Dairy farmers need their barn alleys cleared of slurry and strawy manure several times a day, while the cattle stay in place and the gates stay shut. They want a barn manure cleaning robot: a battery-driven alley scraper with its charging dock. It works along one alley, must not drag manure back on the return run, and goes home and charges with nobody there. No live contact may lie within reach of a cow's tongue while it is away.

The farmer runs the machine and pays for its repairs. Whatever wears must come off on the farm with hand tools, and a broken-down robot must be easy to tow out or to lift with a yard loader.

The maker is a farm machinery builder with its own cutting, forming, machining, welding and finishing. Foundries, forges, moulders, platers, spring makers and electronics firms supply the rest.

| Need | Target or limit |
|---|---|
| Volume | 120 a year |
| Price | about €15,000 with dock |
| Alley | solid concrete, 3.1 to 3.5 m between kerbs 200 mm high |
| Existing floor groove | 50 × 50 mm, along the alley's middle |
| Closed gates | lowest rail 500 mm above the floor |
| Speed | 4.5 m/min |
| Push | 2,500 N on dry concrete |
| Supply and drive power | 24 V, 450 W |
| Running time | 5 h on a charge |
| Cow's step on top of the robot | 3,000 N |
| Cow's nose under or against a cover | 300 N |
| Mass | under 900 kg |
| Surroundings | wet manure, −15 to 40 °C, IP54 |

The designer's answer:

**One blade for 3.1 to 3.5 m**

A rigid blade made for the 3.1 m alley leaves 200 mm uncleaned along each kerb of the 3.5 m one. A telescopic blade could reach, but its slides would pack with straw. I take a fixed beam 2,280 mm long and hang a wing on an upright pin at each end. Floor drag opens the wings going forward and folds them in reverse, so they need no drive. A roller at each tip runs along the kerb. Over the rollers the width goes from 2.75 m folded to 3.93 m open. The wings stand about 24° out from straight ahead in the narrow alley and 43° in the wide one. Each floats 15 mm up and down on its pin, so its weight lies on its rubber strip.

The hard case is the whole push on one open wing tip. 2,500 N × 0.78 m is 1,950 N m, which the stop takes at 100 mm from the pin, so 19.5 kN. The same push, 1.95 m from the robot's middle, bends the beam with 3.8 kN m at the edge of its mounting pad. An 80 × 80 × 4 tube in S355 then sees about 137 MPa.

**Grip, gearing and the groove**

I estimate 685 kg with the dock, some 650 kg of it robot, with four fifths on two driven tyres. That is 5.1 kN, so a push of 2,500 N needs a friction of 0.49, and a little more for the blade's own drag, which dry concrete gives. Eleven 10 mm ballast plates weigh 158 kg. They lie behind the axle, so they also take load off the blade's rollers; without them I would need nearly 0.8. Lead gel batteries suit this: they are cheap, and most of their 76 kg presses on the tyres, where lighter cells would only call for more steel.

The tyres are 400 mm across, so 2,500 N asks 500 N m of the axle. The 450 W motor gives 2.86 N m at 1,500 rpm. Through 405:1 at half efficiency that is 580 N m, and the controller limits it to 550. A single reducer on the axle would have to carry all 550 N m. A 15 to 38 chain stage brings this down to 217 N m, inside a stock 300 N m worm unit. Taking out the chain's joining link also frees the axle for towing. The big sprocket is near its limit, since a 40-tooth one would put the chain into the body's floor. The chain pulls 3.6 kN.

The axle is 42CrMo4, 40 mm thick with 35 mm hub seats. With a cow above one wheel and all the torque on it, the seat's shoulder sees about 160 MPa.

Steering by two separately driven wheels would cost a second gearmotor and still fail. A push on one wing tip turns the robot with 4.9 kN m, while the tyres, 1,012 mm apart, could answer with 2.6 kN m even at a friction of 1. The groove is there, so I use it. A keel carries wear-steel shoes 45 mm wide that reach 35 mm down, with 2.5 mm of play a side. Spacers on its two pins, 930 mm apart, hold it against 5.2 kN of side force at each. Two springs hold it down, with 120 N each when it is down and 300 N when it rides up on the floor.

**Clean on the way home**

Lifting the whole blade would mean lifting beam, posts and wings. I hang two flaps in front of the beam instead. They push against welded stops, and one actuator swings both up by 75°, which lifts their edges about 220 mm clear of the floor. It needs 800 N at most of its 1,500 N, and being self-locking it holds them without current. The rubber strips are slotted, so they can be let down as they wear.

**Cows above, slurry below**

The body is a tub folded from 6 mm sheet with two welded side walls. The lid is 3 mm sheet on tube ribs; a plain 6 mm lid would be twice the sheet's weight. A 3,000 N step in the middle of a 40 × 40 × 2 rib between rests 836 mm apart gives about 180 MPa, so the ribs are S355, for a margin of nearly two. The front rib, 1,086 mm long between the skirts, sees about 235 MPa, which leaves 1.5. Two gas springs carry the 50 kg lid, and 35 N at the handle lifts it. A cow could do that too, so two screw knobs lock it.

Gel batteries give off some gas, so the box can't be sealed tight. Four filtered louvres let air in low and out high. A bulb seal closes the lid, and a lip seal closes each axle opening.

**Coming home to charge**

Two bronze blades on the dock enter two slots in the robot's tail. The groove's play would stub an 8 mm blade on a 9 mm slot, so the slots open into 28 mm funnels and the blade holder floats 12 mm either way on rods, centred by springs. A slit rubber curtain wipes the blades. A magnet in the robot works a switch in the dock that turns the charger on only with the robot home, and a diode keeps the robot's own contacts dead.

**How it is made**

The price and 120 a year rule out press tools and castings of my own. Nearly all the structure is laser-cut plate, folded where needed, and sawn tube. That asks for flat pieces of constant thickness, with tapped holes drilled afterwards in jigs. Pins, hubs, spacers and seal carriers are turned. The acetal contact block and blade holder are milled. The cup behind the contacts is PA12, printed from powder, because a mould would not pay. A steel-rule die cuts the curtain with its 1 mm slits. Body and dock are painted. The blade is galvanised, so its closed tubes get vent holes. The hinge pins of lid, flaps and wings are stainless in flanged acetal bushes. The wing bushes are 45 mm long, longer than the wing's whole 30 mm of float, so they can't leave the knuckle if frost loosens them.

Wheels, bearings, reducer, motor, brake, chain, actuator, gas springs, batteries and switchgear are bought, so the farmer can get them elsewhere too.

Power leads are 10 mm² between battery, switchgear and motor, and 6 mm² for charging. The signal cables that run along the walls are tied to rails high up, away from the chain. Two stop buttons stand on arms beyond the lid and, with the lid switch, cut the drive and the flap lift without software.

Assembly starts with the painted body. The keel and beam go on first, then bearings, axle and wheels. Ballast, contacts and the switchgear deck follow, then gearmotor, chain and batteries. Flaps, wings and lid come last. A hatch in the deck gives access to the contacts.

**Against the brief**

- Alley width: met, 2.75 to 3.93 m over the rollers, which keep the strips some 45 to 60 mm off the kerbs. Whether that much may stay unscraped is a question for the buyer; if not, the strips must reach further past the rollers.
- Groove: met, 45 mm shoes reaching 35 mm down.
- Gates: met, the lid's top is at 460 mm.
- Speed: met, 3.6 rpm gives 4.5 m/min.
- Push: missed as a steady push, where 400 N m gives 2,000 N at the tyres. For short pushes, to be tested: 550 N m gives 2,750 N, less the drag of strips and rollers. All of it on one wing tip bends the wing pin with little more than half its yield stress. Does the buyer need 2,500 N for longer than that? It would take a reducer with less loss than the worm unit, at a higher price; it is still to be chosen, and the model doesn't have it. On wet concrete at a friction of 0.3 no more than 1.5 kN is left. This stays open: if the buyer needs more on wet floors, it takes more ballast, some 34 kg on the tyres for each 100 N.
- Supply and power: met, 24 V and 450 W.
- Running time: at 400 N m the robot draws about 17 A, so 85 of 130 Ah in 5 h. At −15 °C this isn't shown: gel batteries then give only about two thirds of their charge, some 87 Ah, and less at this rate. The mean load over both runs has to be worked out; if it is no lower, the batteries must be larger or heated. To be tested at −15 °C.
- Cow's step: to be tested. I estimate 310 MPa in the rim of the blade's top plates, close to S355's limit. If it bends, the 6 mm rim must be made thicker.
- Cow's nose: met for the lid; the plastic louvres are to be tested. Lifting the lid's front corner puts 530 N on one knob, about 120 MPa in its thread, against some 200 MPa at which soft 304 yields.
- Mass: met by estimate, 685 kg with the dock.
- IP54 and cold: to be tested.
- Return run, unattended charging and dead contacts: provided for; to be tested in a barn. The folded wings still lie on the floor in reverse, and the keel's shoes in the groove. Should they drag manure back, they need a lift of their own, which isn't in the model yet.
- Repair: to be tested. Strips, shoes and skids are bolted on, but the bushes are pressed in and have to be driven out. Four eyes serve for lifting, and the rear two for towing as well. The lid must be open for lifting. Its front rests stand just ahead of the front eyes, where a tow chain would have to be led round them. So the rests, as thick as the eyes, have 26 mm towing holes of their own, from which a chain runs straight ahead, sloping down a little to clear the lid's front edge. The chain is put in with the lid open. The hinge stubs stand behind the rear eyes, so a chain to the rear has to be led round them.
- Volume: not shown. The processes chosen suit 120 a year, but the shop's hours for each robot have to be worked out.
- Price: not costed; parts and labour have to be added up against the €15,000 before release. Laser-cut sheet, stock drive parts and lead gel batteries serve it.

The weak spot would be a wing pin of soft 304. With the wing at the top of its float, the lower lug takes 10.3 kN, 62.5 mm from the middle of the lower bush, which bends the pin with about 240 MPa. Soft 304 begins to yield at around 200 MPa, so the pin is turned from duplex stainless 1.4462, which yields at 450 MPa or more, nearly twice that stress, but costs more and is slower to machine.

design.py (build123d, millimetres) builds the pieces and their assembly, and ends with product, the parts list, where each made piece names the folder of its shop programs. Its other words: bodies: what moves as one, the first standing still; joins: how the copies of a body hold; joints: a tree, each at 0 in the pose drawn; stops: copies that meet at the end of a range; loops: pins that close a linkage; couples: gears, screws, belts and cables; followers: pushed along until they touch; rolls: how it runs on the floor; springs: their two ends; order: each copy with the way it comes from, and how far; show: about six seconds of the product at work; along: threaded on before the wire is fixed; bends: pressed aside as the other moves; digs: goes into the ground; limbs: a latch, tab or flap that bends as part of its piece; carries: the load of its use; yearly: how many are made in a year; spec: the ratings, loads, sizes and flows of such a product; drives: what moves each axis; unit: two parts of one bought reducer or screw; harnesses: wires and cables with their ends, holds and runs, cut to length. Part 1 of 4:

FILE: design.py
"""Battery-driven, groove-guided alley scraper for cattle housing, with its charging dock.

x to the right, y forward along the alley, z up; the origin is on the floor under the axle.
Of a pair of copies, the first is the left one.
"""
from functools import cache
from math import acos, atan2, cos, degrees, hypot, pi, radians, sin, tan

from build123d import *


SIDES = (-1, 1)
X, Y, Z = Vector(1, 0, 0), Vector(0, 1, 0), Vector(0, 0, 1)
CUT = Mode.SUBTRACT

# ISO metric fasteners, by thread size
PITCH = {3: 0.5, 4: 0.7, 5: 0.8, 6: 1, 8: 1.25, 10: 1.5, 12: 1.75, 14: 2, 16: 2}
CLEAR = {3: 3.2, 4: 4.5, 5: 5.5, 6: 6.6, 8: 9, 10: 11, 12: 13.5, 14: 15.5, 16: 17.5}
FLATS = {6: 10, 8: 13, 10: 16, 12: 18, 14: 21, 16: 24}
HEAD_H = {6: 4, 8: 5.3, 10: 6.4, 12: 7.5, 14: 8.8, 16: 10}
NUT_H = {6: 5.2, 8: 6.8, 10: 8.4, 12: 10.8, 16: 14.8}
WASHER = {6: (6.4, 12, 1.6), 8: (8.4, 16, 1.6), 12: (13, 24, 2.5), 20: (21, 37, 3), "heavy 12": (13, 30, 6)}
GLAND_PITCH = 1.5
PANEL_HOLE = 22.5  # IEC 60947-5-1
EYE_PIN, CLIP_GROOVE, CLIP_D, CLIP_T = 10, 8, 16, 1  # DIN 6799 8
STUD_HOLE = 20  # clears the weld collar of an ISO 13918 M12 stud
SINK_D = 18  # ISO 10642 M8
SHAFT_FIT = 0.04  # f7 shaft, or bar bought ground to f7, in an H7 bore
BUSH_PRESS, SEAL_PRESS, PLUG_PRESS = 0.1, 0.3, 0.1  # each bush is also shut in by its flange

# Body
BODY_X, BODY_REAR, BODY_FRONT, BODY_BOTTOM, BODY_TOP = 438, -370, 490, 24, 446
WALL, WALL_R = 6, 8
INNER_X, INNER_REAR, INNER_FRONT, FLOOR = BODY_X - WALL, BODY_REAR + WALL, BODY_FRONT - WALL, BODY_BOTTOM + WALL
LEDGE_X, LEDGE_DEPTH, LEDGE_Z, LEDGE_H = 478, 20, 368, 36
DOUBLER, DOUBLER_T, REGISTER = 148, 15, 100  # one H8 bore centres both the bearing and the seal carrier
VENT, VENT_T, VENT_HOLE, VENT_SCREWS = 120, 10, 110, [(a * 52.5, b * 52.5) for a in SIDES for b in SIDES]  # 120 fan face
OUTLETS, INLET = [(-170, 372), (170, 372)], (310, 210)  # high in the front wall, low in each side wall
SOUNDER, LIFT_GLAND = (-330, 315), (-85, 320)  # in the front wall
LID_SWITCH, LID_SWITCH_SCREWS, PLUNGER_TRAVEL = (445, 405), (-10, 10), 4
RAIL_L, RAIL_OFF, RAIL_W, RAIL_T, RAIL_Z = 480, 16, 20, 2, 370  # cable rails
LIFTING_YS, LIFTING_Z, LIFTING_T = (-190, 395), 395, 12  # eyes for slings, the rear two also for towing, under the lid's overhang
MARKER_SENSOR, MARKER_PROUD = (345, -305), 4  # through the floor

# Two arms hold the stop buttons out past the lid, heads up, clear of the tyres
ARM, ARM_T, ARM_BUTTON, ARM_AERIAL, AERIAL_HOLE, ARM_DRAIN, STOP_TRAVEL = 60, 3, 35, 70, 12.5, 6, 4
SIDE_ARM, SIDE_ARM_L, FRONT_ARM, FRONT_ARM_L = (325, 325), 205, (-395, 365), 405

# Lid
LID_X, LID_REAR, LID_FRONT, LID_TOP, LID_T = 550, -400, 800, 460, 3
LID_RIM, LID_SKIRT = 57, 98
ARCH_FOOT, ARCH_CROWN, ARCH_H = 160, 60, 50
PIVOT_Y, PIVOT_Z, HINGE_T = -379, 386, 10
LID_PIN_D, LID_PIN_L, LID_BUSH_D, LID_BUSH_FLANGE, LID_COLLAR_D, LID_COLLAR_L = 12, 72, 18, 2, 22, 12
LID_LUG_X, LID_LUG_T = LEDGE_X + HINGE_T + LID_BUSH_FLANGE + 1, 8
LID_OPEN, LID_STOP_D, LID_STOP_ARM, LID_STOP_ANGLE, STUB, STUB_T, STUB_OFF = 97, 16, 40, 88, 40, 4, (34, 4)
LID_STOP = (X * LID_STOP_ARM).rotate(Axis.Z, LID_STOP_ANGLE)  # the head of an ISO 4762 M10 screw
GASKET_H, GASKET_GRIP = 16, 0.4  # over the wall's edge; the shut lid squeezes it to 11
RIB, RIB_T, RIB_L, RIB_YS, FRONT_RIB_L, FRONT_RIB_Y = 40, 2, 848, (-155, 60, 275), 1086, 700
REST_W, REST_H, REST_T = 40, 25, 20  # the ribs' ends lie on these
LID_UNDER = LID_TOP - LID_T
FRONT_REST_Y, FRONT_REST_L, FRONT_REST_LAND, FRONT_REST_T = 465, 100, 35, 12  # one each side, under the overhang
FRONT_REST_H, FRONT_REST_DIP = 95, 32  # its root passes under the seal
HANDLE_Y, HANDLE_Z, HANDLE_L, HANDLE_OUT, HANDLE_D = 690, 412, 140, 46, 14  # on the right skirt
# Two gas springs hold the 50 kg lid up from about 40 degrees; at the handle it takes 35 N to lift and 115 N to draw down
STRUT_FOOT, STRUT_HEAD = Vector(0, -280, 240), Vector(0, 130, 415)
STRUT_D, STRUT_ROD, STRUT_STROKE, STRUT_EYE_D, STRUT_EYE_W, STUD_COLLAR, STRUT_LUG_T = 22, 10, 250, 20, 10, 8, 10
STRUT_FACE = INNER_X - REST_T
STRUT_X, STRUT_L = STRUT_FACE - STUD_COLLAR - STRUT_EYE_W / 2 - 0.5, (STRUT_HEAD - STRUT_FOOT).length
LATCH_Y, LATCH_Z, LATCH_BOSS_T, LATCH_TAB_T, LATCH_HOLE, KNOB_THREAD = 220, 400, 15, 8, 8.5, 20
LATCH_X = BODY_X + LATCH_BOSS_T + 2

# Axle and wheels
TYRE_R, TYRE_W, TRACK, TREAD_BLOCKS, TREAD_DEPTH = 200, 112, 1012, 21, 9
RIM_R, RIM_W, DISC_T = 101.5, 94, 8
WHEEL_PCD, WHEEL_PILOT, WHEEL_BOLTS = 140, 94, 5  # five-hole farm wheel face, 94 x 140
AXLE_D, AXLE_END, AXLE_SHOULDER, SEAT_D = 40, 498, 428, 35
AXLE_TAP, AXLE_DRILL = 34, 42
HUB_BOSS_D, HUB_FLANGE_D, HUB_FACE, HUB_FLANGE_T, HUB_L, HUB_BORE_L, HUB_RECESS_D = 60, 180, 107, 15, 134, 72, 43
CAP_D, CAP_T = 140, 8
HUB_KEY, SPROCKET_KEY, PINION_KEY = (10, 8, 63, 5), (12, 8, 56, 5), (8, 7, 36, 4)  # DIN 6885 A: width, height, length, depth in the shaft
HUB_KEY_X, SPROCKET_KEY_X, PINION_KEY_X = 463, 302, 309
BEARING_X, BEARING_PCD, BEARING_FLANGE_T, BEARING_SCREW_Z, SPIGOT_L = INNER_X - DOUBLER_T, 120, 11, 33, 10  # UCFC 208
CARRIER_D, CARRIER_T, CARRIER_PCD, CARRIER_BORE, SEAL_D, SEAL_T = 140, 12, 122, 72, 80, 8  # DIN 3760 seal

# Chain stage, ISO 606 16B-1
CHAIN_PITCH, ROLLER_D, CHAIN_LINKS, CHAIN_X, CENTRES = 25.4, 15.88, 52, 325, 310
PINION_TEETH, SPROCKET_TEETH, TOOTH_W, ROLLER_SEAT_R, FLANK_ANGLE = 15, 38, 15, 8.1, 23
BOSS_D, PINION_L, PINION_SCREW_Z = 70, 48, 32
SPROCKET_HUB_L, SPROCKET_FLANGE_D, SPROCKET_FLANGE_T, SPROCKET_PCD, SPROCKET_SCREW_Z = 60, 136, 16, 110, 48
TOOTH_FACE = CHAIN_X + TOOTH_W / 2

# Gearmotor and its bed
GEAR_X, GEAR_RATIO, OUTPUT_D, SHAFT_HEIGHT, INPUT_RISE, INPUT_FACE, GEAR_FOOT_T = 205, 160, 30, 110, 100, 175, 16
GEAR_FEET = [(a * 63, b * 58) for a in SIDES for b in SIDES]
MOTOR_D, MOTOR_L, MOTOR_PCD, MOTOR_SHAFT_D = 126, 240, 85, 14  # IEC 71 B14
MOTOR_STUDS, MOTOR_STUD_H = (175, 210), 80
BRAKE_D, BRAKE_L, BRAKE_PCD, ENCODER_D, ENCODER_L, ENCODER_PCD = 110, 42, 90, 56, 22, 42
MOTOR_Y, MOTOR_Z = CENTRES - INPUT_FACE, TYRE_R + INPUT_RISE
BED_W, BED_H, BED_L, BED_X, BED_Y, BED_SCREW_Y, MOTOR_PLATE_L, MOTOR_PLATE_T = 25, 45, 320, 55, 295, 130, 324, 15
BED_TAP, BED_DRILL = 22, 28
TENSION_Y, TENSION_RISE, TENSION_T = 440, 26, 10
GUARD_T, GUARD_Y, GUARD_L, GUARD_Z, GUARD_SCREWS = 2, -180, 580, 378, [(175, 398), (360, 398)]
GUARD_TAB, GUARD_GAP = 80, 64  # the gas spring passes between guard and wall

# Ballast and batteries
BALLAST_X, BALLAST_Y, BALLAST_W, BALLAST_L, BALLAST_T, BALLAST_COUNT = -60, -210, 700, 272, 10, 11
BALLAST_STUDS = [(x, y) for x in (-390, 150) for y in (-305, -110)]
BALLAST_TOP = FLOOR + BALLAST_COUNT * BALLAST_T
BATTERY_L, BATTERY_W, BATTERY_H, BATTERY_X, BATTERY_Y, BATTERY_STEP, POLE_X, POLE_H = 410, 176, 215, -105, 263, 176, 170, 8
TRAY_T, CLAMP_T, CLAMP_W, CLAMP_H, CLAMP_SPAN, CLAMP_TIE_Y = 3, 4, 56, 36, 396, 60
BATTERY_TOP = FLOOR + TRAY_T + BATTERY_H

# Electrics
DECK_Z, DECK_T, DECK_LEFT, DECK_RIGHT, DECK_FRONT, DECK_FOOT = 275, 5, -368, 128, 48, 42
HATCH_X, HATCH_Y = 105, -234
GROMMETS, GROMMET_HOLE = [(-100, -200), (-55, -200)], 28
DECK_TIES = [(-215, -52), (10, -218), (95, -218)]
BOX_X, BOX_Y, BOX_W, BOX_L, BOX_H, BOX_LID_H, BOX_WALL, MOUNT_H = -255, -255, 200, 150, 70, 20, 3, 15
BOX_Z = DECK_Z + MOUNT_H
BOX_MOUNTS = [(a * 82, b * 40) for a in SIDES for b in SIDES]
BOX_POSTS = [(a * 91, b * 66) for a in SIDES for b in SIDES]
BOARD_W, BOARD_L, BOARD_T, BOARD_Z = 134, 100, 1.6, 9
BOARD_HOLES = [(a * 62, b * 45) for a in SIDES for b in SIDES] + [(62, 0), (12, 45)]
GLAND_Z, CONTROL_CABLE_D, COAX_D = 58, 6, 1.8
GLANDS = {"marker": (Vector(BOX_W / 2, -45, GLAND_Z), X), "dock": (Vector(BOX_W / 2, -15, GLAND_Z), X),
          "motor": (Vector(BOX_W / 2, 15, GLAND_Z), X), "driver": (Vector(BOX_W / 2, 45, GLAND_Z), X),
          "supply": (Vector(-48, BOX_L / 2, GLAND_Z), Y), "stop": (Vector(-20, BOX_L / 2, GLAND_Z), Y),
          "lift": (Vector(8, BOX_L / 2, GLAND_Z), Y), "aerial": (Vector(-72, BOX_L / 2, GLAND_Z), Y)}
EAR_T, STUD_L, RING_T = 4, 12, 1
# switchgear on the deck: middle, size of the case, fixing holes' distance from the middle along y, M6 studs
SWITCHGEAR = {
    "Main fuse": ((-318, 5), (66, 50, 18), 32, {"in": (-22, 3), "out": (22, 3), "charge": (22, -17)}),
    "Isolator": ((-198, 8), (100, 36, 18), 26, {"in": (-38, 0), "out": (38, 0)}),
    "Fuse block": ((-72, 5), (70, 50, 18), 32, {"in": (-24, 12), "out": (24, 12)}),
    "Contactor": ((72, 12), (70, 40, 50), 27, {"in": (-20, 0), "out": (20, 0)}),
    "Motor driver": ((72, -125), (90, 120, 42), 67, {"B+": (20, 45), "B-": (-30, 20), "M1": (30, 10), "M2": (30, -25)}),
    "Charge diode": ((-110, -110), (40, 50, 40), 32, {"out": (-10, 14), "in": (10, -14)}),
    "Minus bar": ((-30, -112), (24, 100, 18), 57, {"battery": (0, 37), "driver": (0, 12), "control": (0, -12), "charge": (0, -37)}),
}

# Contact block
BLOCK_W, BLOCK_H, BLOCK_Z, BLOCK_FLANGE, BLOCK_NOSE, NOSE_X, NOSE_ANGLE, NOSE_R = 280, 160, 195, 21, 57, 55, 38, 10
NOSE_FOOT = NOSE_X + (BLOCK_NOSE - BLOCK_FLANGE) / tan(radians(NOSE_ANGLE))
NOSE = [(-BLOCK_W / 2, BLOCK_FLANGE), (-NOSE_FOOT, BLOCK_FLANGE), (-NOSE_X, BLOCK_NOSE),
        (NOSE_X, BLOCK_NOSE), (NOSE_FOOT, BLOCK_FLANGE), (BLOCK_W / 2, BLOCK_FLANGE)]
CONTACT_X, SLOT_W, SLOT_L, FUNNEL_W, FUNNEL_ANGLE, RELIEF_W, RELIEF_L, RELIEF_DEPTH = 38, 9, 80, 28, 30, 16, 74, 30
DRAIN_DEPTH, CUP_FALL, SLIT_W, SLIT_L = 14, 7, 1, 104
PILOT_Z, MAGNET_D, MAGNET_T = 25, 12, 5  # the magnet that works the dock's pilot switch
FUNNEL_DEPTH = (FUNNEL_W - SLOT_W) / 2 / tan(radians(FUNNEL_ANGLE))
CURTAIN_T, STRIP_T, STRIP_W, STRIP_X = 2, 3, 28, 124
STRIP_SCREWS = [(a * STRIP_X, b * 50) for a in SIDES for b in SIDES]
MOUNT_T, MOUNT_BOLTS = 10, [(-STRIP_X, 68), (STRIP_X, 68)]
MOUNT_FACE = BODY_REAR - MOUNT_T
CUP_DEPTH, CUP_WALL, CUP_SLEEVE_D, CUP_SCREWS = 97, 6, 9, [(a * 78, b * 32) for a in SIDES for b in SIDES]
CUP_GASKET_T, CUP_GAP = 2, 1.6  # the sleeves set the gap
LEAF_T, LEAF_W, LEAF_PRELOAD, LEAF_BOLT_X, LEAF_BOLTS = 0.8, 44, 4, 22, (-12, 12)
SENSOR_SCREWS = [(-160, 252), (-150, 210), (-160, 168)]
SENSOR_X, SENSOR_OFF, SENSOR_TAIL, SENSOR_NOSE, SENSOR_BRACKET_T = -100, 25, 27, 53, 3

# Guide, for a floor groove of 50 x 50; drawn lifted, as it rides on a plain floor
KEEL_T, KEEL_H, SHOE_L, SHOE_H, SHOE_SCREW, SHOE_YS = 15, 20, 200, 32, 45, (-485, 595)
GUIDE_DROP, GUIDE_LIFT, GUIDE_PIN_Z, GUIDE_PIN_OFF = 35, 2, 55, 30
GUIDE_YS = (MOUNT_FACE - GUIDE_PIN_OFF, BODY_FRONT + GUIDE_PIN_OFF)
CHANNEL_W, CHANNEL_DEPTH, CHANNEL_T, CHANNEL_R, CHANNEL_Z, CHANNEL_H = 130, 68, 8, 12, 34, 76
SPACER_D, SPACER_L = 38, 48.5
SHOE_RAMP_H, SHOE_RAMP_ANGLE, SHOE_TOE, KEEL_SLACK = 15, 30, 4, 8  # the slack widens the front slot
# Two springs hold the keel in its groove: 120 N each with it down, 300 N with it up
KEEL_SPRING_D, KEEL_SPRING_WIRE, KEEL_SPRING_FREE, KEEL_SPRING_OFF, TONGUE_W, TONGUE_TOP = 32, 3.5, 128, 24, 17, 84
KEEL_SPRING_L = CHANNEL_Z + CHANNEL_H - CHANNEL_T - SHOE_H
KEEL_SPRING_YS = (MOUNT_FACE - CHANNEL_DEPTH - KEEL_SPRING_OFF, BODY_FRONT + CHANNEL_DEPTH + KEEL_SPRING_OFF)

# Pins
SMALL_PIN, BIG_PIN, PIN_PLAY, PIN_HEAD_T, PIN_TIP, CROSS_PIN, CROSS_PIN_OFF = 20, 30, 0.5, 8, 14, 6, 3.5
END_PLAY = 0.5  # on top of PIN_PLAY, between welded and galvanised faces
FLAG_T, FLAG_ARM, FLAG_SPIGOT = 6, 38, 16

# Blade
BEAM, BEAM_T, BEAM_Y, BEAM_Z, BEAM_OUT, BEAM_VENT_X, BEAM_VENT_D = 80, 4, 540, 160, 1140, 835, 30
BEAM_TOP = BEAM_Z + BEAM / 2
PAD_X, PAD_T, PAD_STUDS = 360, 10, [(a * 35, b * 65) for a in SIDES for b in SIDES]
POST_T, POST_R, POST_REAR, POST_TOP, POST_FOOT, POST_FLANGE = 8, 15, 476, 265, 70, 58
BRACE_W, BRACE_T = 40, 4  # a channel closes each post to a box, which carries the wing's moment to the beam
# The blade runs on a roller in each skid; the skids carry it over lumps and holes. A like roller is at each wing's tip
ROLLER_R, ROLLER_W, ROLLER_HUB, ROLLER_BORE, ROLLER_TUBE_L, ROLLER_HOLE, ROLLER_Y, SKID_LIFT = 50, 40, 45, 20, 46, 12.5, 885, 4
SKID_W, SKID_T, SKID_Y, SKID_FLAT, SKID_TIP, SKID_ANGLE, SKID_BOLTS, SKID_WINDOW = 85, 8, 765, 430, 75, 35, (-165, -70, 25), (48, 76)
SKID_X = BEAM_OUT + POST_T + WASHER["heavy 12"][2] + ROLLER_TUBE_L / 2
TOP_IN, TOP_OUT, TOP_FRONT, TOP_ROOT, TOP_END, TOP_R, TOP_Z, TOP_T = 450, 1195, 850, 485, 330, 60, 330, 4
TOP_RIM_H, TOP_RIM_T = 20, 6  # carries a hoof on the plate's corner to the ribs
TOP_RIB_W, TOP_RIB_H, TOP_RIB_L = 72, 15, 325  # carries a hoof on the plate's overhang
TOP_SHAPE = [(0, -TOP_ROOT), (TOP_OUT - TOP_IN, -TOP_END), (TOP_OUT - TOP_IN, 0), (0, 0)]
UPRIGHT_XS, UPRIGHT_W, UPRIGHT_D, UPRIGHT_T, FOOT_T, U_BOLT_D = (510, 980), 60, 40, 3, 12, 10
UPRIGHT_H, U_BOLT_SPAN = TOP_Z - TOP_T - TOP_RIB_H - BEAM_TOP - FOOT_T, BEAM + U_BOLT_D
FLAP_Y, FLAP_Z, FLAP_OFF, FLAP_RISE, FLAP_T, FLAP_X, FLAP_L, FLAP_SWING = 690, 255, 30, 35, 6, 568, 1124, 75
FLAP_HINGES, BRACKET_T, FLAP_LUG_T, FLAP_LUG_X, FLAP_BUSH_D, FLAP_FLANGE = (135, 1060), 12, 10, 7, 25, 3
FLAP_STOP_X, FLAP_NOSE = 600, (100, 135)
FLAP_FORK = FLAP_LUG_X + FLAP_LUG_T + FLAP_FLANGE
PLATE_BOTTOM, WEAR_T, WEAR_H, WEAR_BOLT_Z, WEAR_PITCH, BAR_T, BAR_W, FLAP_BOLTS, WING_BOLTS = 45, 10, 100, 70, 150, 5, 40, 8, 5

# Flap lift: one actuator pushes a lever on each flap, with 800 N at most, and holds both up for the return run
LIFT_FOOT, LEVER_ARM, LEVER_X, LEVER_T, LEVER_SLOT, ROD_EYE_W = Vector(0, 515, 400), 60, 17, 8, 4, 28
FLAP_AXIS = Vector(0, FLAP_Y, FLAP_Z)
LIFT_HEAD = FLAP_AXIS - Y * LEVER_ARM
LIFT_L, LIFT_WAY = (LIFT_HEAD - LIFT_FOOT).length, (LIFT_HEAD - LIFT_FOOT).normalized()
LIFT_STROKE = (FLAP_AXIS - Y.rotate(Axis.X, FLAP_SWING) * LEVER_ARM - LIFT_FOOT).length - LIFT_L

WING_X, WING_Y, WING_L, WING_H, WING_T = 1175, 1070, 790, 200, 8
WING_FOLDED, WING_OPEN = 10, 80  # from straight ahead; folded, floor drag still opens it, and open, a kerb still folds it
WING_ANGLE = {-1: 20, 1: 28}
WING_WEAR_L, WING_WEAR_Y = 740, 415
WING_FLOAT, WING_PLAY = 15, 1  # it slides and rocks on its pin, so that its whole weight lies on the strip
KNUCKLE_D, KNUCKLE_L, KNUCKLE_Z, WING_BUSH_D, WING_BUSH_L, WING_FLANGE = 50, 114, 93, 36, 45, 4
WING_LUG_T, HORN_T, HORN_L, LIMITER_ARM, LIMITER_Z, LIMITER_FACE, LIMITER_L, LIMITER_BLOCK = 12, 12, 47, 100, 145, 24, 100, 30
WING_RIB_T, WING_RIB_GAP, TIP_ROLLER = 6, ROLLER_TUBE_L + 0.5, (750, 22)
WING_LUG_ZS = (KNUCKLE_Z - WING_FLANGE - WING_FLOAT - WING_LUG_T, KNUCKLE_Z + KNUCKLE_L + WING_FLANGE + WING_FLOAT)
WING_LUG_GAP = WING_LUG_ZS[1] - WING_LUG_ZS[0] - WING_LUG_T
PIN_GRIP = {"guide": CHANNEL_W, "flap": 2 * FLAP_FORK + WASHER[20][2] + END_PLAY, "wing": WING_LUG_GAP + 2 * WING_LUG_T,
            "lift": 2 * (LEVER_X + LEVER_T) + 3, "strut": STRUT_EYE_W + 1}

# Dock
BASE_T, BASE_X, BASE_ARM, BASE_FRONT, BASE_FORK, BASE_CORNER, BASE_REAR, BASE_TAIL = 4, 600, 190, -190, -870, -1020, -1325, 215
BASE_SLOT_W, BASE_SLOT_END = 60, -1180
ANCHORS = [(s * x, y) for s in SIDES for x, y in ((235, -1010), (235, -1240), (582, -260))]  # for M12 floor anchors, set on site
CHEEK_X, CHEEK_T, CHEEK_REAR, CHEEK_FRONT, CHEEK_TOP, CHEEK_FOOT = 125, 8, -1250, -988, 313, 75
DOCK_STUD_X, DOCK_STUD_YS = 178, (-1228, -1030)
SHELF_Z, SHELF_L = 125, 225
DOCK_PLAY = 2  # each side, between cradle, cheeks and hood, which all hang on the two tie rods
HOOD_T, HOOD_TOP, HOOD_BOTTOM, HOOD_REAR, HOOD_L, HOOD_TAB_X, HOOD_TAB_W, HOOD_TAB_H = 4, 322, 143, -1215, 230, 75, 35, 32
CRADLE_T, CRADLE_REAR, CRADLE_L, CRADLE_TOP, CRADLE_BOTTOM, DOCK_GLAND_Z, DOCK_CABLE_D = 4, -1195, 170, 270, 178, 222, 13
CRADLE_X, HOOD_X = CHEEK_X - DOCK_PLAY, CHEEK_X + CHEEK_T + DOCK_PLAY + HOOD_T
ROD_D, ROD_HOLE, ROD_YS, ROD_Z, TOP_ROD_Z = 12, 13, (-1150, -1048), 157, 250
ROD_X, TIE_ROD_X, SPRING_ROD_X = CRADLE_X - CRADLE_T, HOOD_X + 0.5, CHEEK_X - 0.8
END_TAP, END_DRILL = 16, 21
HOLDER_T, HOLDER_FRONT, HOLDER_POST, HOLDER_BRIDGE, HOLDER_LOW, HOLDER_HIGH, HOLDER_Y = 38, 12, 40, (-20, 36), -55, 75, ROD_YS[1]
HOLDER_X, HOLDER_TAP = CONTACT_X + HOLDER_POST / 2, 44
POST_SCREWS, POST_TAP, POST_DRILL = [(s * CONTACT_X, 42) for s in SIDES], 13, 16
BLADE_T, BLADE_H, BLADE_TIP, BLADE_TAIL, BLADE_STUD, BLADE_SLOT_W = 8, 50, 198, 52, 40, 8.4
PILOT_NOSE, PILOT_TAP, PILOT_TAIL = 21, 18, 48
BUFFER_L, FLOAT, SPRING_D, SPRING_WIRE, SPRING_FREE = 25, 12, 18, 1.6, 83
HOLDER_FOOT = ROD_X - FLOAT  # so wide that a push on the blades' tips doesn't cock it below a friction of 0.54
SPRING_L = ROD_X - HOLDER_X
DOCK_GAP = MOUNT_FACE - BLOCK_NOSE - CURTAIN_T - (HOLDER_Y + HOLDER_FRONT + BUFFER_L)


# ---------------------------------------------------------------- sketches and features

def outline(points, plane=Plane.XY):
    """A polygon; a third number rounds that corner."""
    with BuildSketch(plane) as sketch:
        corners = [p[:2] for p in points]
        turn = sum(a[0] * b[1] - a[1] * b[0] for a, b in zip(corners, corners[1:] + corners[:1]))
        Polygon(*(corners if turn > 0 else corners[::-1]), align=None)
        for p in points:
            if len(p) == 3:
                fillet(sketch.vertices().sort_by_distance((p[0], p[1], 0))[0], p[2])
    return sketch.sketch


def folded(points, t, r, plane=Plane.XY):
    """The section of a folded sheet: one face runs through the points, and the metal lies to its left."""
    face = [Vector(p) for p in points]
    ways = [(b - a).normalized() for a, b in zip(face, face[1:])]
    near, far = [], []
    for p, before, after in zip(face, ways[:1] + ways, ways + ways[-1:]):
        q = p + Z.cross(before + after) * (t / (1 + before.dot(after)))
        turn = before.cross(after).Z
        radii = [(), ()] if abs(turn) < 1e-9 else [(r + t,), (r,)] if turn > 0 else [(r,), (r + t,)]
        near.append((p.X, p.Y, *radii[0]))
        far.append((q.X, q.Y, *radii[1]))
    return outline(near + far[::-1], plane)


def panel(u0, u1, v0, v1, r=0, plane=Plane.XY):
    """A rectangle between two pairs of edges."""
    return outline([(u, v, r) if r else (u, v) for u, v in ((u0, v0), (u1, v0), (u1, v1), (u0, v1))], plane)


def centred(w, h, r=0, plane=Plane.XY):
    return panel(-w / 2, w / 2, -h / 2, h / 2, r, plane)


def circles(d, spots=((0, 0),), plane=Plane.XY):
    with BuildSketch(plane) as sketch:
        with Locations(*spots):
            Circle(d / 2)
    return sketch.sketch


def slots(w, length, spots=((0, 0),), plane=Plane.XY, angle=90):
    """Round-ended slots; length is between the centres."""
    with BuildSketch(plane) as sketch:
        with Locations(*spots):
            SlotCenterToCenter(length, w, rotation=angle)
    return sketch.sketch


def hexagon(flats, z=0):
    with BuildSketch(Plane.XY.offset(z)) as sketch:
        RegularPolygon(flats / 2, 6, major_radius=False)
    return sketch.sketch


def stepped(steps, bore=0, edge=0):
    """Half section, in XZ, of a round piece from (diameter, from, to) steps; edge chamfers the ends and the bore."""
    outer = [(d / 2, z) for d, z0, z1 in steps for z in (z0, z1)]
    (r0, z0), (r1, z1), r = outer[0], outer[-1], bore / 2
    inner = [(r, z1), (r, z0)]
    if edge:
        outer = [(r0 - edge, z0), (r0, z0 + edge), *outer[1:-1], (r1, z1 - edge), (r1 - edge, z1)]
    if edge and bore:
        inner = [(r + edge, z1), (r, z1 - edge), (r, z0 + edge), (r + edge, z0)]
    return outline(outer + inner, Plane.XZ)


def pierce(sketch):
    """Cuts a sketch through all."""
    extrude(sketch, 2000, both=True, mode=CUT)


def bolt_circle(d, count, start=0):
    return [(d / 2 * cos(radians(start) + 2 * pi * k / count), d / 2 * sin(radians(start) + 2 * pi * k / count)) for k in range(count)]


def wear_row(count):
    return [(k - (count - 1) / 2) * WEAR_PITCH for k in range(count)]


def keyway_top(bore, key):
    """From the axis to the bottom of a hub's DIN 6885 keyway."""
    return bore / 2 + key[1] - key[3] + 0.3


def keyway(bore, key):
    return panel(0, keyway_top(bore, key), -key[0] / 2, key[0] / 2)


def key_seat(d, key, z):
    """The floor of a keyseat on the +x side of a shaft along z."""
    return slots(key[0], key[2] - key[0], [(0, z)], Plane.YZ.offset(d / 2 - key[3]))


BEARING_BOLTS = bolt_circle(BEARING_PCD, 4, 45)
CONTACTS = [(s * CONTACT_X, 0) for s in SIDES]


# ---------------------------------------------------------------- body

def make_tub():
    """Rear wall, floor and front wall, folded from one sheet."""
    with BuildPart() as part:
        extrude(folded([(BODY_REAR, BODY_TOP), (BODY_REAR, BODY_BOTTOM), (BODY_FRONT, BODY_BOTTOM), (BODY_FRONT, BODY_TOP)],
                       WALL, WALL_R, Plane.YZ), INNER_X, both=True)
        rear, front = Plane.XZ.offset(-INNER_REAR), Plane.XZ.offset(-BODY_FRONT)
        for openings in (slots(RELIEF_W, RELIEF_L, [(x, BLOCK_Z) for x, _ in CONTACTS], rear),
                         circles(CLEAR[10], MOUNT_BOLTS, rear),
                         circles(CLEAR[8], SENSOR_SCREWS, rear),
                         circles(CLEAR[6], [(x, BLOCK_Z + z) for x, z in CUP_SCREWS], rear),
                         circles(VENT_HOLE, OUTLETS, front),
                         circles(4, [(x + a, z + b) for x, z in OUTLETS for a, b in VENT_SCREWS], front),
                         circles(GROMMET_HOLE, [FRONT_ARM], front),
                         circles(PANEL_HOLE, [SOUNDER], front),
                         circles(12, [LIFT_GLAND], front),
                         circles(18, [MARKER_SENSOR], Plane.XY.offset(BODY_BOTTOM))):
            extrude(openings, WALL, mode=CUT)
    return part.part


def make_left_wall():
    with BuildPart() as part:
        corner = WALL_R + WALL
        extrude(outline([(BODY_REAR, BODY_TOP), (BODY_REAR, BODY_BOTTOM, corner), (BODY_FRONT, BODY_BOTTOM, corner), (BODY_FRONT, BODY_TOP)]), WALL)
        pierce(circles(REGISTER + 2, [(0, TYRE_R)]))
        pierce(circles(VENT_HOLE, [INLET]))
        pierce(circles(4, [(INLET[0] + a, INLET[1] + b) for a, b in VENT_SCREWS]))
        pierce(circles(CLEAR[6], [(y, TYRE_R + z) for y, z in bolt_circle(CARRIER_PCD, 4)]))
    return part.part


def make_right_wall():
    with BuildPart() as part:
        add(make_left_wall())
        pierce(circles(GROMMET_HOLE, [SIDE_ARM]))
        pierce(circles(6, GUARD_SCREWS))
        pierce(circles(4, [(LID_SWITCH[0] + y, LID_SWITCH[1]) for y in LID_SWITCH_SCREWS]))
    return part.part


def make_doubler(bore=REGISTER):
    with BuildPart() as part:
        extrude(centred(DOUBLER, DOUBLER, 20), DOUBLER_T)
        pierce(circles(bore))
        pierce(circles(12, BEARING_BOLTS))
        pierce(circles(6, bolt_circle(CARRIER_PCD, 4)))
    return part.part


def make_ledge():
    with BuildPart() as part:
        extrude(folded([(0, LEDGE_H), (-LEDGE_DEPTH, LEDGE_H), (-LEDGE_DEPTH, 0), (0, 0)], LID_T, LID_T, Plane.YZ), LEDGE_X, both=True)
    return part.part


def make_hinge_stub():
    with BuildPart() as part:
        extrude(hollow_section(STUB, STUB, STUB_T), LEDGE_X - BODY_X)
    return part.part


def make_hinge_lug():
    """The pivot is the origin."""
    with BuildPart() as part:
        extrude(outline([(-16, -LEDGE_H / 2, 5), (62, -24, 8), (62, 32, 10), (20, 68, 12), (-10, 68, 12), (-16, 30, 10)]), HINGE_T)
        pierce(circles(10, [LID_STOP]))
        pierce(circles(LID_BUSH_D))
    return part.part


def make_latch_boss():
    with BuildPart() as part:
        extrude(centred(60, 50, 8), LATCH_BOSS_T)
        pierce(circles(8))
    return part.part


def make_lid_rest():
    with BuildPart() as part:
        extrude(centred(REST_H, REST_T), REST_W / 2, both=True)
    return part.part


def make_front_rest():
    """Bears the lid's overhang close to the skirt. The wall is x = 0, and the lid's underside y = 0."""
    land = FRONT_REST_L - FRONT_REST_LAND
    with BuildPart() as part:
        extrude(outline([(0, -FRONT_REST_H), (30, -FRONT_REST_H, 20), (FRONT_REST_L, -FRONT_REST_DIP, 20), (FRONT_REST_L, 0, 4), (land, 0, 4),
                         (land - FRONT_REST_DIP, -FRONT_REST_DIP, 20), (0, -FRONT_REST_DIP)]), FRONT_REST_T / 2, both=True)
        pierce(circles(26, [(28, -60)]))  # for a tow chain
    return part.part


def make_strut_boss():
    with BuildPart() as part:
        extrude(centred(REST_W, REST_W), REST_T)
        pierce(circles(8))
    return part.part


def make_lifting_eye():
    with BuildPart() as part:
        extrude(outline([(0, -34), (62, -28, 24), (62, 28, 24), (0, 32)]), LIFTING_T / 2, both=True)
        pierce(circles(26, [(34, 0)]))
    return part.part


def stop_arm(length):
    """The free end is x = 0."""
    with BuildPart() as part:
        extrude(hollow_section(ARM, ARM, ARM_T, Plane.YZ), -length)
        extrude(circles(PANEL_HOLE, [(-ARM_BUTTON, 0)]), ARM, mode=CUT)
        extrude(circles(ARM_DRAIN, [(-ARM_BUTTON, 0)]), -ARM, mode=CUT)
    return part.part


def make_side_arm():
    return stop_arm(SIDE_ARM_L)


def make_front_arm():
    with BuildPart() as part:
        add(stop_arm(FRONT_ARM_L))
        extrude(circles(AERIAL_HOLE, [(-ARM_AERIAL, 0)], Plane.XZ), ARM, mode=CUT)
    return part.part


def make_arm_plug():
    """Its ribs are drawn as a plain skirt"""
    inside = ARM - 2 * ARM_T
    with BuildPart() as part:
        extrude(centred(ARM, ARM, 2 * ARM_T), 5)
        fillet(part.faces().sort_by(Axis.Z)[-1].edges(), 3)
        extrude(centred(inside, inside, ARM_T) - centred(inside - 5, inside - 5, 1), -14)
    return part.part


def make_cable_rail():
    with BuildPart() as part:
        half = [(RAIL_L / 2, RAIL_OFF - RAIL_T), (RAIL_L / 2, 0), (RAIL_L / 2 + 25, 0)]
        extrude(folded([(-x, y) for x, y in half[::-1]] + half, RAIL_T, RAIL_T), RAIL_W / 2, both=True)
    return part.part


def make_gasket():
    """Push-on edge seal with a hollow bulb, which takes up the waves of both weldments. Drawn solid and half squeezed"""
    with BuildPart() as part:
        rim = lambda out, r=0: panel(-BODY_X - out, BODY_X + out, BODY_REAR - out, BODY_FRONT + out, r, Plane.XY.offset(-12))
        extrude(rim(3, 3), 12 + (GASKET_H + LID_UNDER - BODY_TOP) / 2)
        pierce(rim(-WALL - 3))
        extrude(rim(-GASKET_GRIP) - rim(GASKET_GRIP - WALL), 12, mode=CUT)
    return part.part


def make_vent():
    """Each has 23 cm2 free through its mat: 46 in and 46 out, where the charging gas needs 24 (EN 62485-3). Drawn without the mat"""
    with BuildPart() as part:
        extrude(centred(VENT, VENT, 6), VENT_T)
        pierce(slots(6, 68, [(0, y) for y in range(-35, 36, 10)], angle=0))
        pierce(circles(CLEAR[4], VENT_SCREWS))
    return part.part


# ---------------------------------------------------------------- lid

def make_lid():
    """The top face is z = 0."""
    bend = 2 * LID_T
    with BuildPart() as part:
        across = folded([(LID_X, -LID_SKIRT), (LID_X, 0), (-LID_X, 0), (-LID_X, -LID_SKIRT)], LID_T, LID_T, Plane.XZ.offset(bend - LID_FRONT))
        extrude(across, LID_FRONT - LID_REAR - 2 * bend)
        along = folded([(LID_FRONT, -LID_RIM), (LID_FRONT, 0), (LID_REAR, 0), (LID_REAR, -LID_RIM)], LID_T, LID_T, Plane.YZ)
        extrude(along, LID_X - bend, both=True)
        for x in (-LID_X, LID_X - LID_T):  # the flanges run on past their bends and close the corners
            extrude(panel(LID_REAR, LID_FRONT, -LID_SKIRT, -bend, 0, Plane.YZ.offset(x)), LID_T)
        for y in (LID_FRONT, LID_REAR + LID_T):
            extrude(panel(LID_T + 0.5 - LID_X, LID_X - LID_T - 0.5, -LID_RIM, -bend, 0, Plane.XZ.offset(-y)), LID_T)
        crown = ARCH_H - LID_SKIRT
        pierce(outline([(-ARCH_FOOT, -LID_SKIRT), (ARCH_FOOT, -LID_SKIRT), (ARCH_CROWN, crown, 100), (-ARCH_CROWN, crown, 100)], Plane.YZ))
        pierce(circles(LID_PIN_D + PIN_PLAY, [(PIVOT_Y, PIVOT_Z - LID_TOP)], Plane.YZ))
    return part.part


def rib(length):
    with BuildPart() as part:
        extrude(hollow_section(RIB, RIB, RIB_T), length / 2, both=True)
    return part.part


def make_lid_rib():
    """Carries a hoof to the side walls."""
    return rib(RIB_L)


def make_front_rib():
    """Carries a hoof on the overhang to the skirts."""
    return rib(FRONT_RIB_L)


def make_lid_handle():
    half = HANDLE_L / 2
    with BuildPart() as part:
        with BuildLine(Plane.XZ) as path:
            FilletPolyline((-half, 0), (-half, HANDLE_OUT), (half, HANDLE_OUT), (half, 0), radius=20)
        sweep(circles(HANDLE_D, [(-half, 0)]), path.wire())
    return part.part


def make_strut_lug():
    with BuildPart() as part:
        top = LID_UNDER - STRUT_HEAD.Z
        extrude(outline([(-16, -15, 10), (16, -15, 10), (70, top), (-42, top)]), STRUT_LUG_T)
        pierce(circles(8))
    return part.part


def grooved(start, grip):
    """Steps of a pin that ends in a groove for its clip."""
    groove = start + grip
    return [(EYE_PIN, start, groove), (CLIP_GROOVE, groove, groove + CLIP_T + 0.05), (EYE_PIN, groove + CLIP_T + 0.05, groove + 4)]


def make_strut_stud():
    with BuildPart() as part:
        extrude(hexagon(17), STUD_COLLAR)
        revolve(stepped([(8, -STRUT_LUG_T, STUD_COLLAR), *grooved(STUD_COLLAR, PIN_GRIP["strut"])], edge=0.6), Axis.Z)
    return part.part


def eye(d, width):
    """A pin's eye about x, at the origin."""
    extrude(circles(d, plane=Plane.YZ), width / 2, both=True)
    pierce(circles(EYE_PIN + 0.2, plane=Plane.YZ))


def make_gas_spring_tube():
    with BuildPart() as part:
        revolve(stepped([(STRUT_ROD - 1, 7, 24), (STRUT_D, 24, STRUT_STROKE + 70)], edge=1), Axis.Z)
        extrude(circles(STRUT_ROD + 0.1, plane=Plane.XY.offset(34)), STRUT_L, mode=CUT)
        eye(STRUT_EYE_D, STRUT_EYE_W)
    return part.part


def make_gas_spring_rod():
    with BuildPart() as part:
        revolve(stepped([(STRUT_ROD - 1, 7, 24), (STRUT_ROD, 24, STRUT_L - 42)], edge=1), Axis.Z)
        eye(STRUT_EYE_D, STRUT_EYE_W)
    return part.part


def make_latch_tab():
    """Welded on with the knob in its hole and the lid clamped on its rests, so that the knob keeps the seal's whole squeeze."""
    with BuildPart() as part:
        top = LID_UNDER - LATCH_Z
        extrude(outline([(-20, -18, 10), (20, -18, 10), (35, top), (-35, top)]), LATCH_TAB_T)
        pierce(circles(LATCH_HOLE))
    return part.part


def make_star_knob():
    with BuildPart() as part:
        revolve(stepped([(8, -KNOB_THREAD, 0), (18, 0, 12), (40, 12, 26)], edge=0.6), Axis.Z)
        pierce(circles(12, bolt_circle(44, 7)))
    return part.part


def flanged_bush(bore, d, length, flange_d, flange_t):
    """The flange stands on z = 0, and the shank points down."""
    with BuildPart() as part:
        revolve(stepped([(d + BUSH_PRESS, -length, 0), (flange_d, 0, flange_t)], bore, 0.5), Axis.Z)
    return part.part


def make_lid_bush():
    return flanged_bush(LID_PIN_D + 0.3, LID_BUSH_D, HINGE_T, 24, LID_BUSH_FLANGE)


def make_lid_lug():
    """The pivot is the origin. The slot's end meets the stop when the lid has passed its dead centre."""
    rear, top = LID_REAR + LID_T - PIVOT_Y, LID_UNDER - PIVOT_Z
    with BuildSketch() as track:
        with BuildLine(mode=Mode.PRIVATE) as middle:
            CenterArc((0, 0), LID_STOP_ARM, LID_STOP_ANGLE - LID_OPEN + degrees(PIN_PLAY / LID_STOP_ARM), LID_OPEN + 1)
        SlotArc(middle.wire(), LID_STOP_D + 2 * PIN_PLAY)
    with BuildPart() as part:
        extrude(outline([(rear, -18, 10), (36, -27, 20), (74, -27, 14), (84, 40, 30), (150, top - 10), (150, top), (rear + 6, top), (rear, top - 6)]),
                LID_LUG_T)
        pierce(track.sketch)
        pierce(circles(LID_PIN_D + 0.2))
    return part.part


def make_lid_pin():
    with BuildPart() as part:
        revolve(stepped([(LID_PIN_D, -LID_PIN_L, 0), (18, 0, 4)], edge=1), Axis.Z)
    return part.part


def make_lid_collar():
    with BuildPart() as part:
        revolve(stepped([(LID_COLLAR_D, 0, LID_COLLAR_L)], LID_PIN_D + SHAFT_FIT, 0.5), Axis.Z)
        extrude(circles(6, [(0, LID_COLLAR_L / 2)], Plane.YZ), LID_COLLAR_D, mode=CUT)
    return part.part


# ---------------------------------------------------------------- axle and wheels

def make_axle():
    with BuildPart() as part:
        revolve(stepped([(SEAT_D - SHAFT_FIT, -AXLE_END, -AXLE_SHOULDER), (AXLE_D - SHAFT_FIT, -AXLE_SHOULDER, AXLE_SHOULDER),
                         (SEAT_D - SHAFT_FIT, AXLE_SHOULDER, AXLE_END)], edge=1), Axis.Z)
        chamfer(part.edges().filter_by(GeomType.CIRCLE).group_by(SortBy.RADIUS)[-1], 0.5)
        extrude(key_seat(AXLE_D, SPROCKET_KEY, SPROCKET_KEY_X), AXLE_D, mode=CUT)
        for s in SIDES:
            extrude(key_seat(SEAT_D, HUB_KEY, s * HUB_KEY_X), AXLE_D, mode=CUT)
            end = Plane.XY.offset(s * AXLE_END)
            extrude(circles(16, plane=end), -s * AXLE_TAP, mode=CUT)
            extrude(circles(14, plane=end), -s * AXLE_DRILL, mode=CUT)
    return part.part


def make_key(key):
    with BuildPart() as part:
        extrude(slots(key[0], key[2] - key[0], angle=0), key[1])
    return part.part


def make_bearing_housing():
    with BuildPart() as part:
        revolve(stepped([(REGISTER - SHAFT_FIT, -SPIGOT_L, 0), (145, 0, BEARING_FLANGE_T), (92, BEARING_FLANGE_T, 26)], edge=1), Axis.Z)
        revolve(stepped([(58, -SPIGOT_L, 1.95), (64.1, 1.95, 20.05), (58, 20.05, 23), (80, 23, 26)]), Axis.Z, mode=CUT)
        pierce(circles(14, BEARING_BOLTS))
    return part.part


def make_bearing_insert():
    with BuildPart() as part:
        revolve(stepped([(53, -8, 2), (64, 2, 20), (53, 20, 41.2)], AXLE_D, 1), Axis.Z)
        extrude(circles(8, [(0, BEARING_SCREW_Z)], Plane.YZ), 30, mode=CUT)
    return part.part


def make_seal_carrier():
    with BuildPart() as part:
        revolve(stepped([(REGISTER - 2 * SHAFT_FIT, -SPIGOT_L, 0), (CARRIER_D, 0, CARRIER_T)], CARRIER_BORE, 1), Axis.Z)
        seat, r = CARRIER_T - SEAL_T, SEAL_D / 2
        revolve(outline([(0, seat), (r, seat), (r, CARRIER_T - 1), (r + 0.5, CARRIER_T), (0, CARRIER_T)], Plane.XZ), Axis.Z, mode=CUT)
        pierce(circles(CLEAR[6], bolt_circle(CARRIER_PCD, 4)))
    return part.part


def make_shaft_seal():
    with BuildPart() as part:
        r, lip = (SEAL_D + SEAL_PRESS) / 2, HUB_BOSS_D / 2 - 0.2
        revolve(outline([(r, 0), (r, SEAL_T), (lip, SEAL_T), (lip + 2, 5), (lip, 2), (lip + 2, 0),
                         (lip + 4, 0), (lip + 4, 5), (r - 3, 5), (r - 3, 0)], Plane.XZ), Axis.Z)
    return part.part


def make_seal_sleeve():
    with BuildPart() as part:
        revolve(stepped([(HUB_BOSS_D + 0.56, 0, 20)], HUB_BOSS_D - 0.06), Axis.Z)
    return part.part


def make_hub():
    with BuildPart() as part:
        back = HUB_FACE - HUB_FLANGE_T
        revolve(stepped([(HUB_BOSS_D, 0, back - 10), (WHEEL_PILOT + 4, back - 10, back), (WHEEL_PILOT - 0.2, back, HUB_L)], SEAT_D, 0.8), Axis.Z)
        extrude(circles(HUB_RECESS_D, plane=Plane.XY.offset(HUB_BORE_L)), HUB_L, mode=CUT)
        pierce(keyway(SEAT_D, HUB_KEY))
    return part.part


def make_hub_flange():
    with BuildPart() as part:
        extrude(circles(HUB_FLANGE_D), HUB_FLANGE_T)
        pierce(circles(WHEEL_PILOT + 0.2))
        pierce(circles(14, bolt_circle(WHEEL_PCD, WHEEL_BOLTS)))
    return part.part


def make_hub_cap():
    with BuildPart() as part:
        extrude(circles(CAP_D), CAP_T)
        pierce(circles(CLEAR[16]))
    return part.part


def make_rim():
    with BuildPart() as part:
        w, flange = RIM_W / 2, 2 * RIM_R + 20
        revolve(stepped([(flange, -w - 4, -w), (2 * RIM_R, -w, w), (flange, w, w + 4)], 2 * RIM_R - 8, 1.5), Axis.Z)
        extrude(circles(2 * RIM_R - 4, plane=Plane.XY.offset(AXLE_SHOULDER + HUB_FACE - TRACK / 2)), DISC_T)
        pierce(circles(WHEEL_PILOT))
        pierce(circles(CLEAR[14], bolt_circle(WHEEL_PCD, WHEEL_BOLTS)))
    return part.part


def make_tyre():
    """Solid tyre: a zigzag groove runs round it, with a cross groove from each corner to the shoulder."""
    w, step, zig, groove = TYRE_W / 2, pi * TYRE_R / TREAD_BLOCKS, 14, 5
    half = [(RIM_R, RIM_W / 2), (RIM_R + 11, RIM_W / 2), (140, w + 1, 60), (TYRE_R - 5, w - 7, 14), (TYRE_R, 18, 60)]
    with BuildPart() as cutter:
        root = Plane.YZ.offset(TYRE_R - TREAD_DEPTH)
        extrude(slots(groove, hypot(step, 2 * zig), plane=root, angle=degrees(atan2(2 * zig, step))), 2 * TREAD_DEPTH)
        cross = [(TYRE_R - TREAD_DEPTH - 1, zig), (TYRE_R + 5, zig), (TYRE_R + 5, w + 5), (TYRE_R - 32, w + 5), (TYRE_R - 14, w - 14)]
        extrude(outline(cross, Plane.XZ.offset(-step / 2)), groove * 0.6, both=True)
    with BuildPart() as part:
        revolve(outline(half + [(p[0], -p[1], *p[2:]) for p in half[::-1]], Plane.XZ), Axis.Z)
        with PolarLocations(0, TREAD_BLOCKS):
            add(cutter.part, mode=CUT)
        with PolarLocations(0, TREAD_BLOCKS, 180 / TREAD_BLOCKS):
            add(cutter.part.mirror(Plane.XY), mode=CUT)
    return part.part


# ---------------------------------------------------------------- chain stage

def pitch_radius(teeth):
    return CHAIN_PITCH / 2 / sin(pi / teeth)


def toothed(teeth):
    """Sprocket outline with a roller seat on +x; each flank is struck from the next roller."""
    step, roller = 360 / teeth, X * pitch_radius(teeth)
    turned = lambda p, angle: p.rotate(Axis.Z, angle)
    mirrored = lambda p: Vector(p.X, -p.Y)
    neighbour = turned(roller, step)
    arm = (roller - neighbour).normalized() * (CHAIN_PITCH - ROLLER_SEAT_R)
    flank = [neighbour + turned(arm, FLANK_ANGLE * f) for f in (0, 0.5, 1)]
    arcs = ([mirrored(p) for p in flank[::-1]], [mirrored(flank[0]), roller - X * ROLLER_SEAT_R, flank[0]], flank)
    with BuildSketch() as sketch:
        with BuildLine():
            for k in range(teeth):
                for arc in arcs:
                    ThreePointArc(*(turned(p, k * step) for p in arc))
                Line(turned(flank[2], k * step), turned(mirrored(flank[2]), (k + 1) * step))
        make_face()
    return sketch.sketch


def make_sprocket():
    with BuildPart() as part:
        extrude(toothed(SPROCKET_TEETH), TOOTH_W)
        pierce(circles(BOSS_D))
        pierce(circles(CLEAR[10], bolt_circle(SPROCKET_PCD, 6)))
        pierce(circles(50, bolt_circle(200, 6, 30)))
    return part.part


def make_sprocket_hub():
    with BuildPart() as part:
        back = TOOTH_W + SPROCKET_FLANGE_T
        revolve(stepped([(BOSS_D - 0.1, 0, TOOTH_W), (SPROCKET_FLANGE_D, TOOTH_W, back), (BOSS_D, back, SPROCKET_HUB_L)], AXLE_D, 1), Axis.Z)
        pierce(keyway(AXLE_D, SPROCKET_KEY))
        pierce(circles(10, bolt_circle(SPROCKET_PCD, 6)))
        extrude(circles(8, [(0, SPROCKET_SCREW_Z)], Plane.XZ), BOSS_D, mode=CUT)
    return part.part

def make_drive_sprocket():
    with BuildPart() as part:
        extrude(toothed(PINION_TEETH), TOOTH_W)
        extrude(circles(BOSS_D), PINION_L)
        pierce(circles(OUTPUT_D))
        ends = part.faces().sort_by(Axis.Z)
        chamfer([*ends[-1].edges(), *ends[0].inner_wires()[0].edges()], 1)
        pierce(keyway(OUTPUT_D, PINION_KEY))
        extrude(circles(8, [(0, PINION_SCREW_Z)], Plane.XZ), BOSS_D, mode=CUT)
    return part.part


def chain_rollers():
    """Roller centres round both wheels; the sprocket is at the origin and the pinion on +x."""
    big, small = pitch_radius(SPROCKET_TEETH), pitch_radius(PINION_TEETH)
    leaves = acos((big - small) / CENTRES)
    on_big = [Vector(-x, y) for x, y in bolt_circle(2 * big, SPROCKET_TEETH)[:round((pi - leaves) * SPROCKET_TEETH / 2 / pi) + 1]]
    on_small = [Vector(CENTRES + x, y) for x, y in bolt_circle(2 * small, PINION_TEETH)[:round(leaves * PINION_TEETH / 2 / pi) + 1]]
    free = CHAIN_LINKS // 2 + 2 - len(on_big) - len(on_small)
    upper = on_big + [on_big[-1] + (on_small[-1] - on_big[-1]) * (k / free) for k in range(1, free)] + on_small[::-1]
    return upper + [Vector(p.X, -p.Y) for p in upper[-2:0:-1]]


def make_chain():
    rollers = chain_rollers()
    links = list(zip(rollers, rollers[1:] + rollers[:1]))
    with BuildPart() as part:
        extrude(circles(8.3, rollers), 18, both=True)
        extrude(circles(ROLLER_D, rollers), 8.5, both=True)
        for pairs, middle, t in ((links[::2], 10.5, 4), (links[1::2], 14.2, 3)):
            with BuildSketch(Plane.XY.offset(middle), Plane.XY.offset(-middle)):
                with Locations(*(Location((a + b) / 2, degrees(atan2((b - a).Y, (b - a).X))) for a, b in pairs)):
                    SlotCenterToCenter(CHAIN_PITCH, 21)
            extrude(amount=t / 2, both=True)
    return part.part


def make_chain_guard():
    with BuildPart() as part:
        reach = CHAIN_X - 29 - INNER_X
        extrude(folded([(reach, -58), (reach, -GUARD_T), (0, -GUARD_T), (0, 32)], GUARD_T, GUARD_T, Plane.XZ), -GUARD_L)
        first, last = (y - GUARD_Y for y, _ in GUARD_SCREWS)
        for y0, y1 in ((-20, first - GUARD_TAB / 2), (first + GUARD_TAB / 2, last - GUARD_TAB / 2)):
            pierce(panel(-GUARD_GAP, 20, y0, y1, 8))
        pierce(circles(CLEAR[6], [(y - GUARD_Y, z - GUARD_Z) for y, z in GUARD_SCREWS], Plane.YZ))
    return part.part


# ---------------------------------------------------------------- gearmotor

INPUT_PLANE = Plane((0, 0, INPUT_RISE), X, -Y)


def make_reducer_case():
    """The output axis is x; the input points to -y."""
    with BuildPart() as part:
        extrude(centred(160, 156, 10, Plane.XY.offset(-SHAFT_HEIGHT)), GEAR_FOOT_T)
        extrude(outline([(-78, -SHAFT_HEIGHT), (78, -SHAFT_HEIGHT), (78, 140, 30), (-78, 140, 10)], Plane.YZ), 45, both=True)
        extrude(circles(88, plane=Plane.YZ), 60, both=True)
        for d, start, end in ((116, 70, 128), (60, 128, INPUT_FACE - 10), (105, INPUT_FACE - 10, INPUT_FACE)):
            extrude(circles(d, plane=INPUT_PLANE.offset(start)), end - start)
        extrude(circles(144, plane=Plane.YZ), 15.05, both=True, mode=CUT)
        extrude(circles(35.1, plane=Plane.YZ.offset(-52)), 120, mode=CUT)
        for d, start, end in ((25.1, -66, INPUT_FACE), (61, -45.05, 45.05), (70, INPUT_FACE - 3, INPUT_FACE)):
            extrude(circles(d, plane=INPUT_PLANE.offset(start)), end - start, mode=CUT)
        extrude(circles(CLEAR[6], bolt_circle(MOTOR_PCD, 4, 45), INPUT_PLANE.offset(INPUT_FACE)), -10, mode=CUT)
        extrude(circles(CLEAR[10], GEAR_FEET, Plane.XY.offset(-SHAFT_HEIGHT)), GEAR_FOOT_T, mode=CUT)
    return part.part


def make_reducer_output():
    """Of the unit's two stages only a worm wheel's blank is drawn"""
    with BuildPart() as part:
        seat = TOOTH_FACE - PINION_L - GEAR_X
        revolve(stepped([(35, -50, -15), (140, -15, 15), (35, 15, seat), (OUTPUT_D - SHAFT_FIT, seat, seat + PINION_L)], edge=1), Axis.Z)
        extrude(key_seat(OUTPUT_D, PINION_KEY, PINION_KEY_X - GEAR_X), OUTPUT_D, mode=CUT)
    return part.part


def make_reducer_input():
    with BuildPart() as part:
        revolve(stepped([(25, -64, -45), (59.8, -45, 45), (25, 45, INPUT_FACE - 4)]), Axis.Z)
        mouth = Plane.XY.offset(INPUT_FACE)
        extrude(circles(MOTOR_SHAFT_D, plane=mouth), -30, mode=CUT)
        extrude(panel(0, 9.3, -2.5, 2.5, 0, mouth), -30, mode=CUT)
    return part.part


def make_motor_stator():
    """The flange face is z = 0, and the terminal board is on +y."""
    with BuildPart() as part:
        revolve(stepped([(69.95, -2.5, 0), (105, 0, 14), (MOTOR_D, 14, 34), (MOTOR_D - 4, 34, MOTOR_L - 45), (MOTOR_D, MOTOR_L - 45, MOTOR_L)],
                        MOTOR_SHAFT_D + 0.1), Axis.Z)
        extrude(panel(-22, 22, MOTOR_STUDS[0] - 18, MOTOR_STUDS[1] + 18, 5, Plane.XZ.offset(-MOTOR_STUD_H)), 30)
        extrude(circles(6, [(0, z) for z in MOTOR_STUDS], Plane.XZ.offset(-MOTOR_STUD_H)), -STUD_L)
        revolve(stepped([(20, 24.95, 35), (82, 35, MOTOR_L - 35), (20, MOTOR_L - 35, MOTOR_L - 24.95)]), Axis.Z, mode=CUT)
        extrude(circles(6, bolt_circle(MOTOR_PCD, 4, 45)), 13, mode=CUT)
        extrude(circles(5, bolt_circle(BRAKE_PCD, 3, 90), Plane.XY.offset(MOTOR_L)), -12, mode=CUT)
    return part.part


def make_motor_rotor():
    with BuildPart() as part:
        tail = MOTOR_L - 25
        revolve(stepped([(MOTOR_SHAFT_D, -30, 25), (19, 25, 40), (80, 40, 165), (45, 165, 200), (19, 200, tail),
                         (MOTOR_SHAFT_D, tail, MOTOR_L + BRAKE_L + 15)]), Axis.Z)
        extrude(slots(5, 15, [(0, -18)], Plane.YZ), 9)
    return part.part


def make_brake():
    """The lever frees it without power. Its disc and hub, keyed to the motor's tail, are left undrawn"""
    with BuildPart() as part:
        revolve(stepped([(BRAKE_D, 0, 6), (BRAKE_D - 6, 6, 12), (BRAKE_D, 12, BRAKE_L)], MOTOR_SHAFT_D + 0.4, 1), Axis.Z)
        for d, start, length in ((8, BRAKE_D / 2 - 2, 32), (18, BRAKE_D / 2 + 30, 24)):
            extrude(circles(d, [(0, BRAKE_L / 2)], Plane.XZ.offset(-start)), -length)
        pierce(circles(CLEAR[5], bolt_circle(BRAKE_PCD, 3, 90)))
        extrude(circles(4, bolt_circle(ENCODER_PCD, 2, 90), Plane.XY.offset(BRAKE_L)), -11, mode=CUT)
    return part.part


def make_encoder():
    with BuildPart() as part:
        revolve(stepped([(ENCODER_D, 0, ENCODER_L)], edge=1), Axis.Z)
        extrude(circles(MOTOR_SHAFT_D + 2), 17, mode=CUT)
        pierce(circles(CLEAR[4], bolt_circle(ENCODER_PCD, 2, 90)))
    return part.part


def make_bed_rail():
    with BuildPart() as part:
        extrude(centred(BED_W, BED_L), -BED_H)
        spots = [(0, s * BED_SCREW_Y) for s in SIDES]
        extrude(circles(12, spots), -BED_TAP, mode=CUT)
        extrude(circles(10.2, spots), -BED_DRILL, mode=CUT)
    return part.part


def make_motor_plate():
    with BuildPart() as part:
        extrude(centred(170, MOTOR_PLATE_L, 10), MOTOR_PLATE_T)
        pierce(slots(CLEAR[12], 20, [(a * BED_X, b * BED_SCREW_Y) for a in SIDES for b in SIDES]))
        pierce(circles(10, [(x, y + CENTRES - BED_Y) for x, y in GEAR_FEET]))
    return part.part
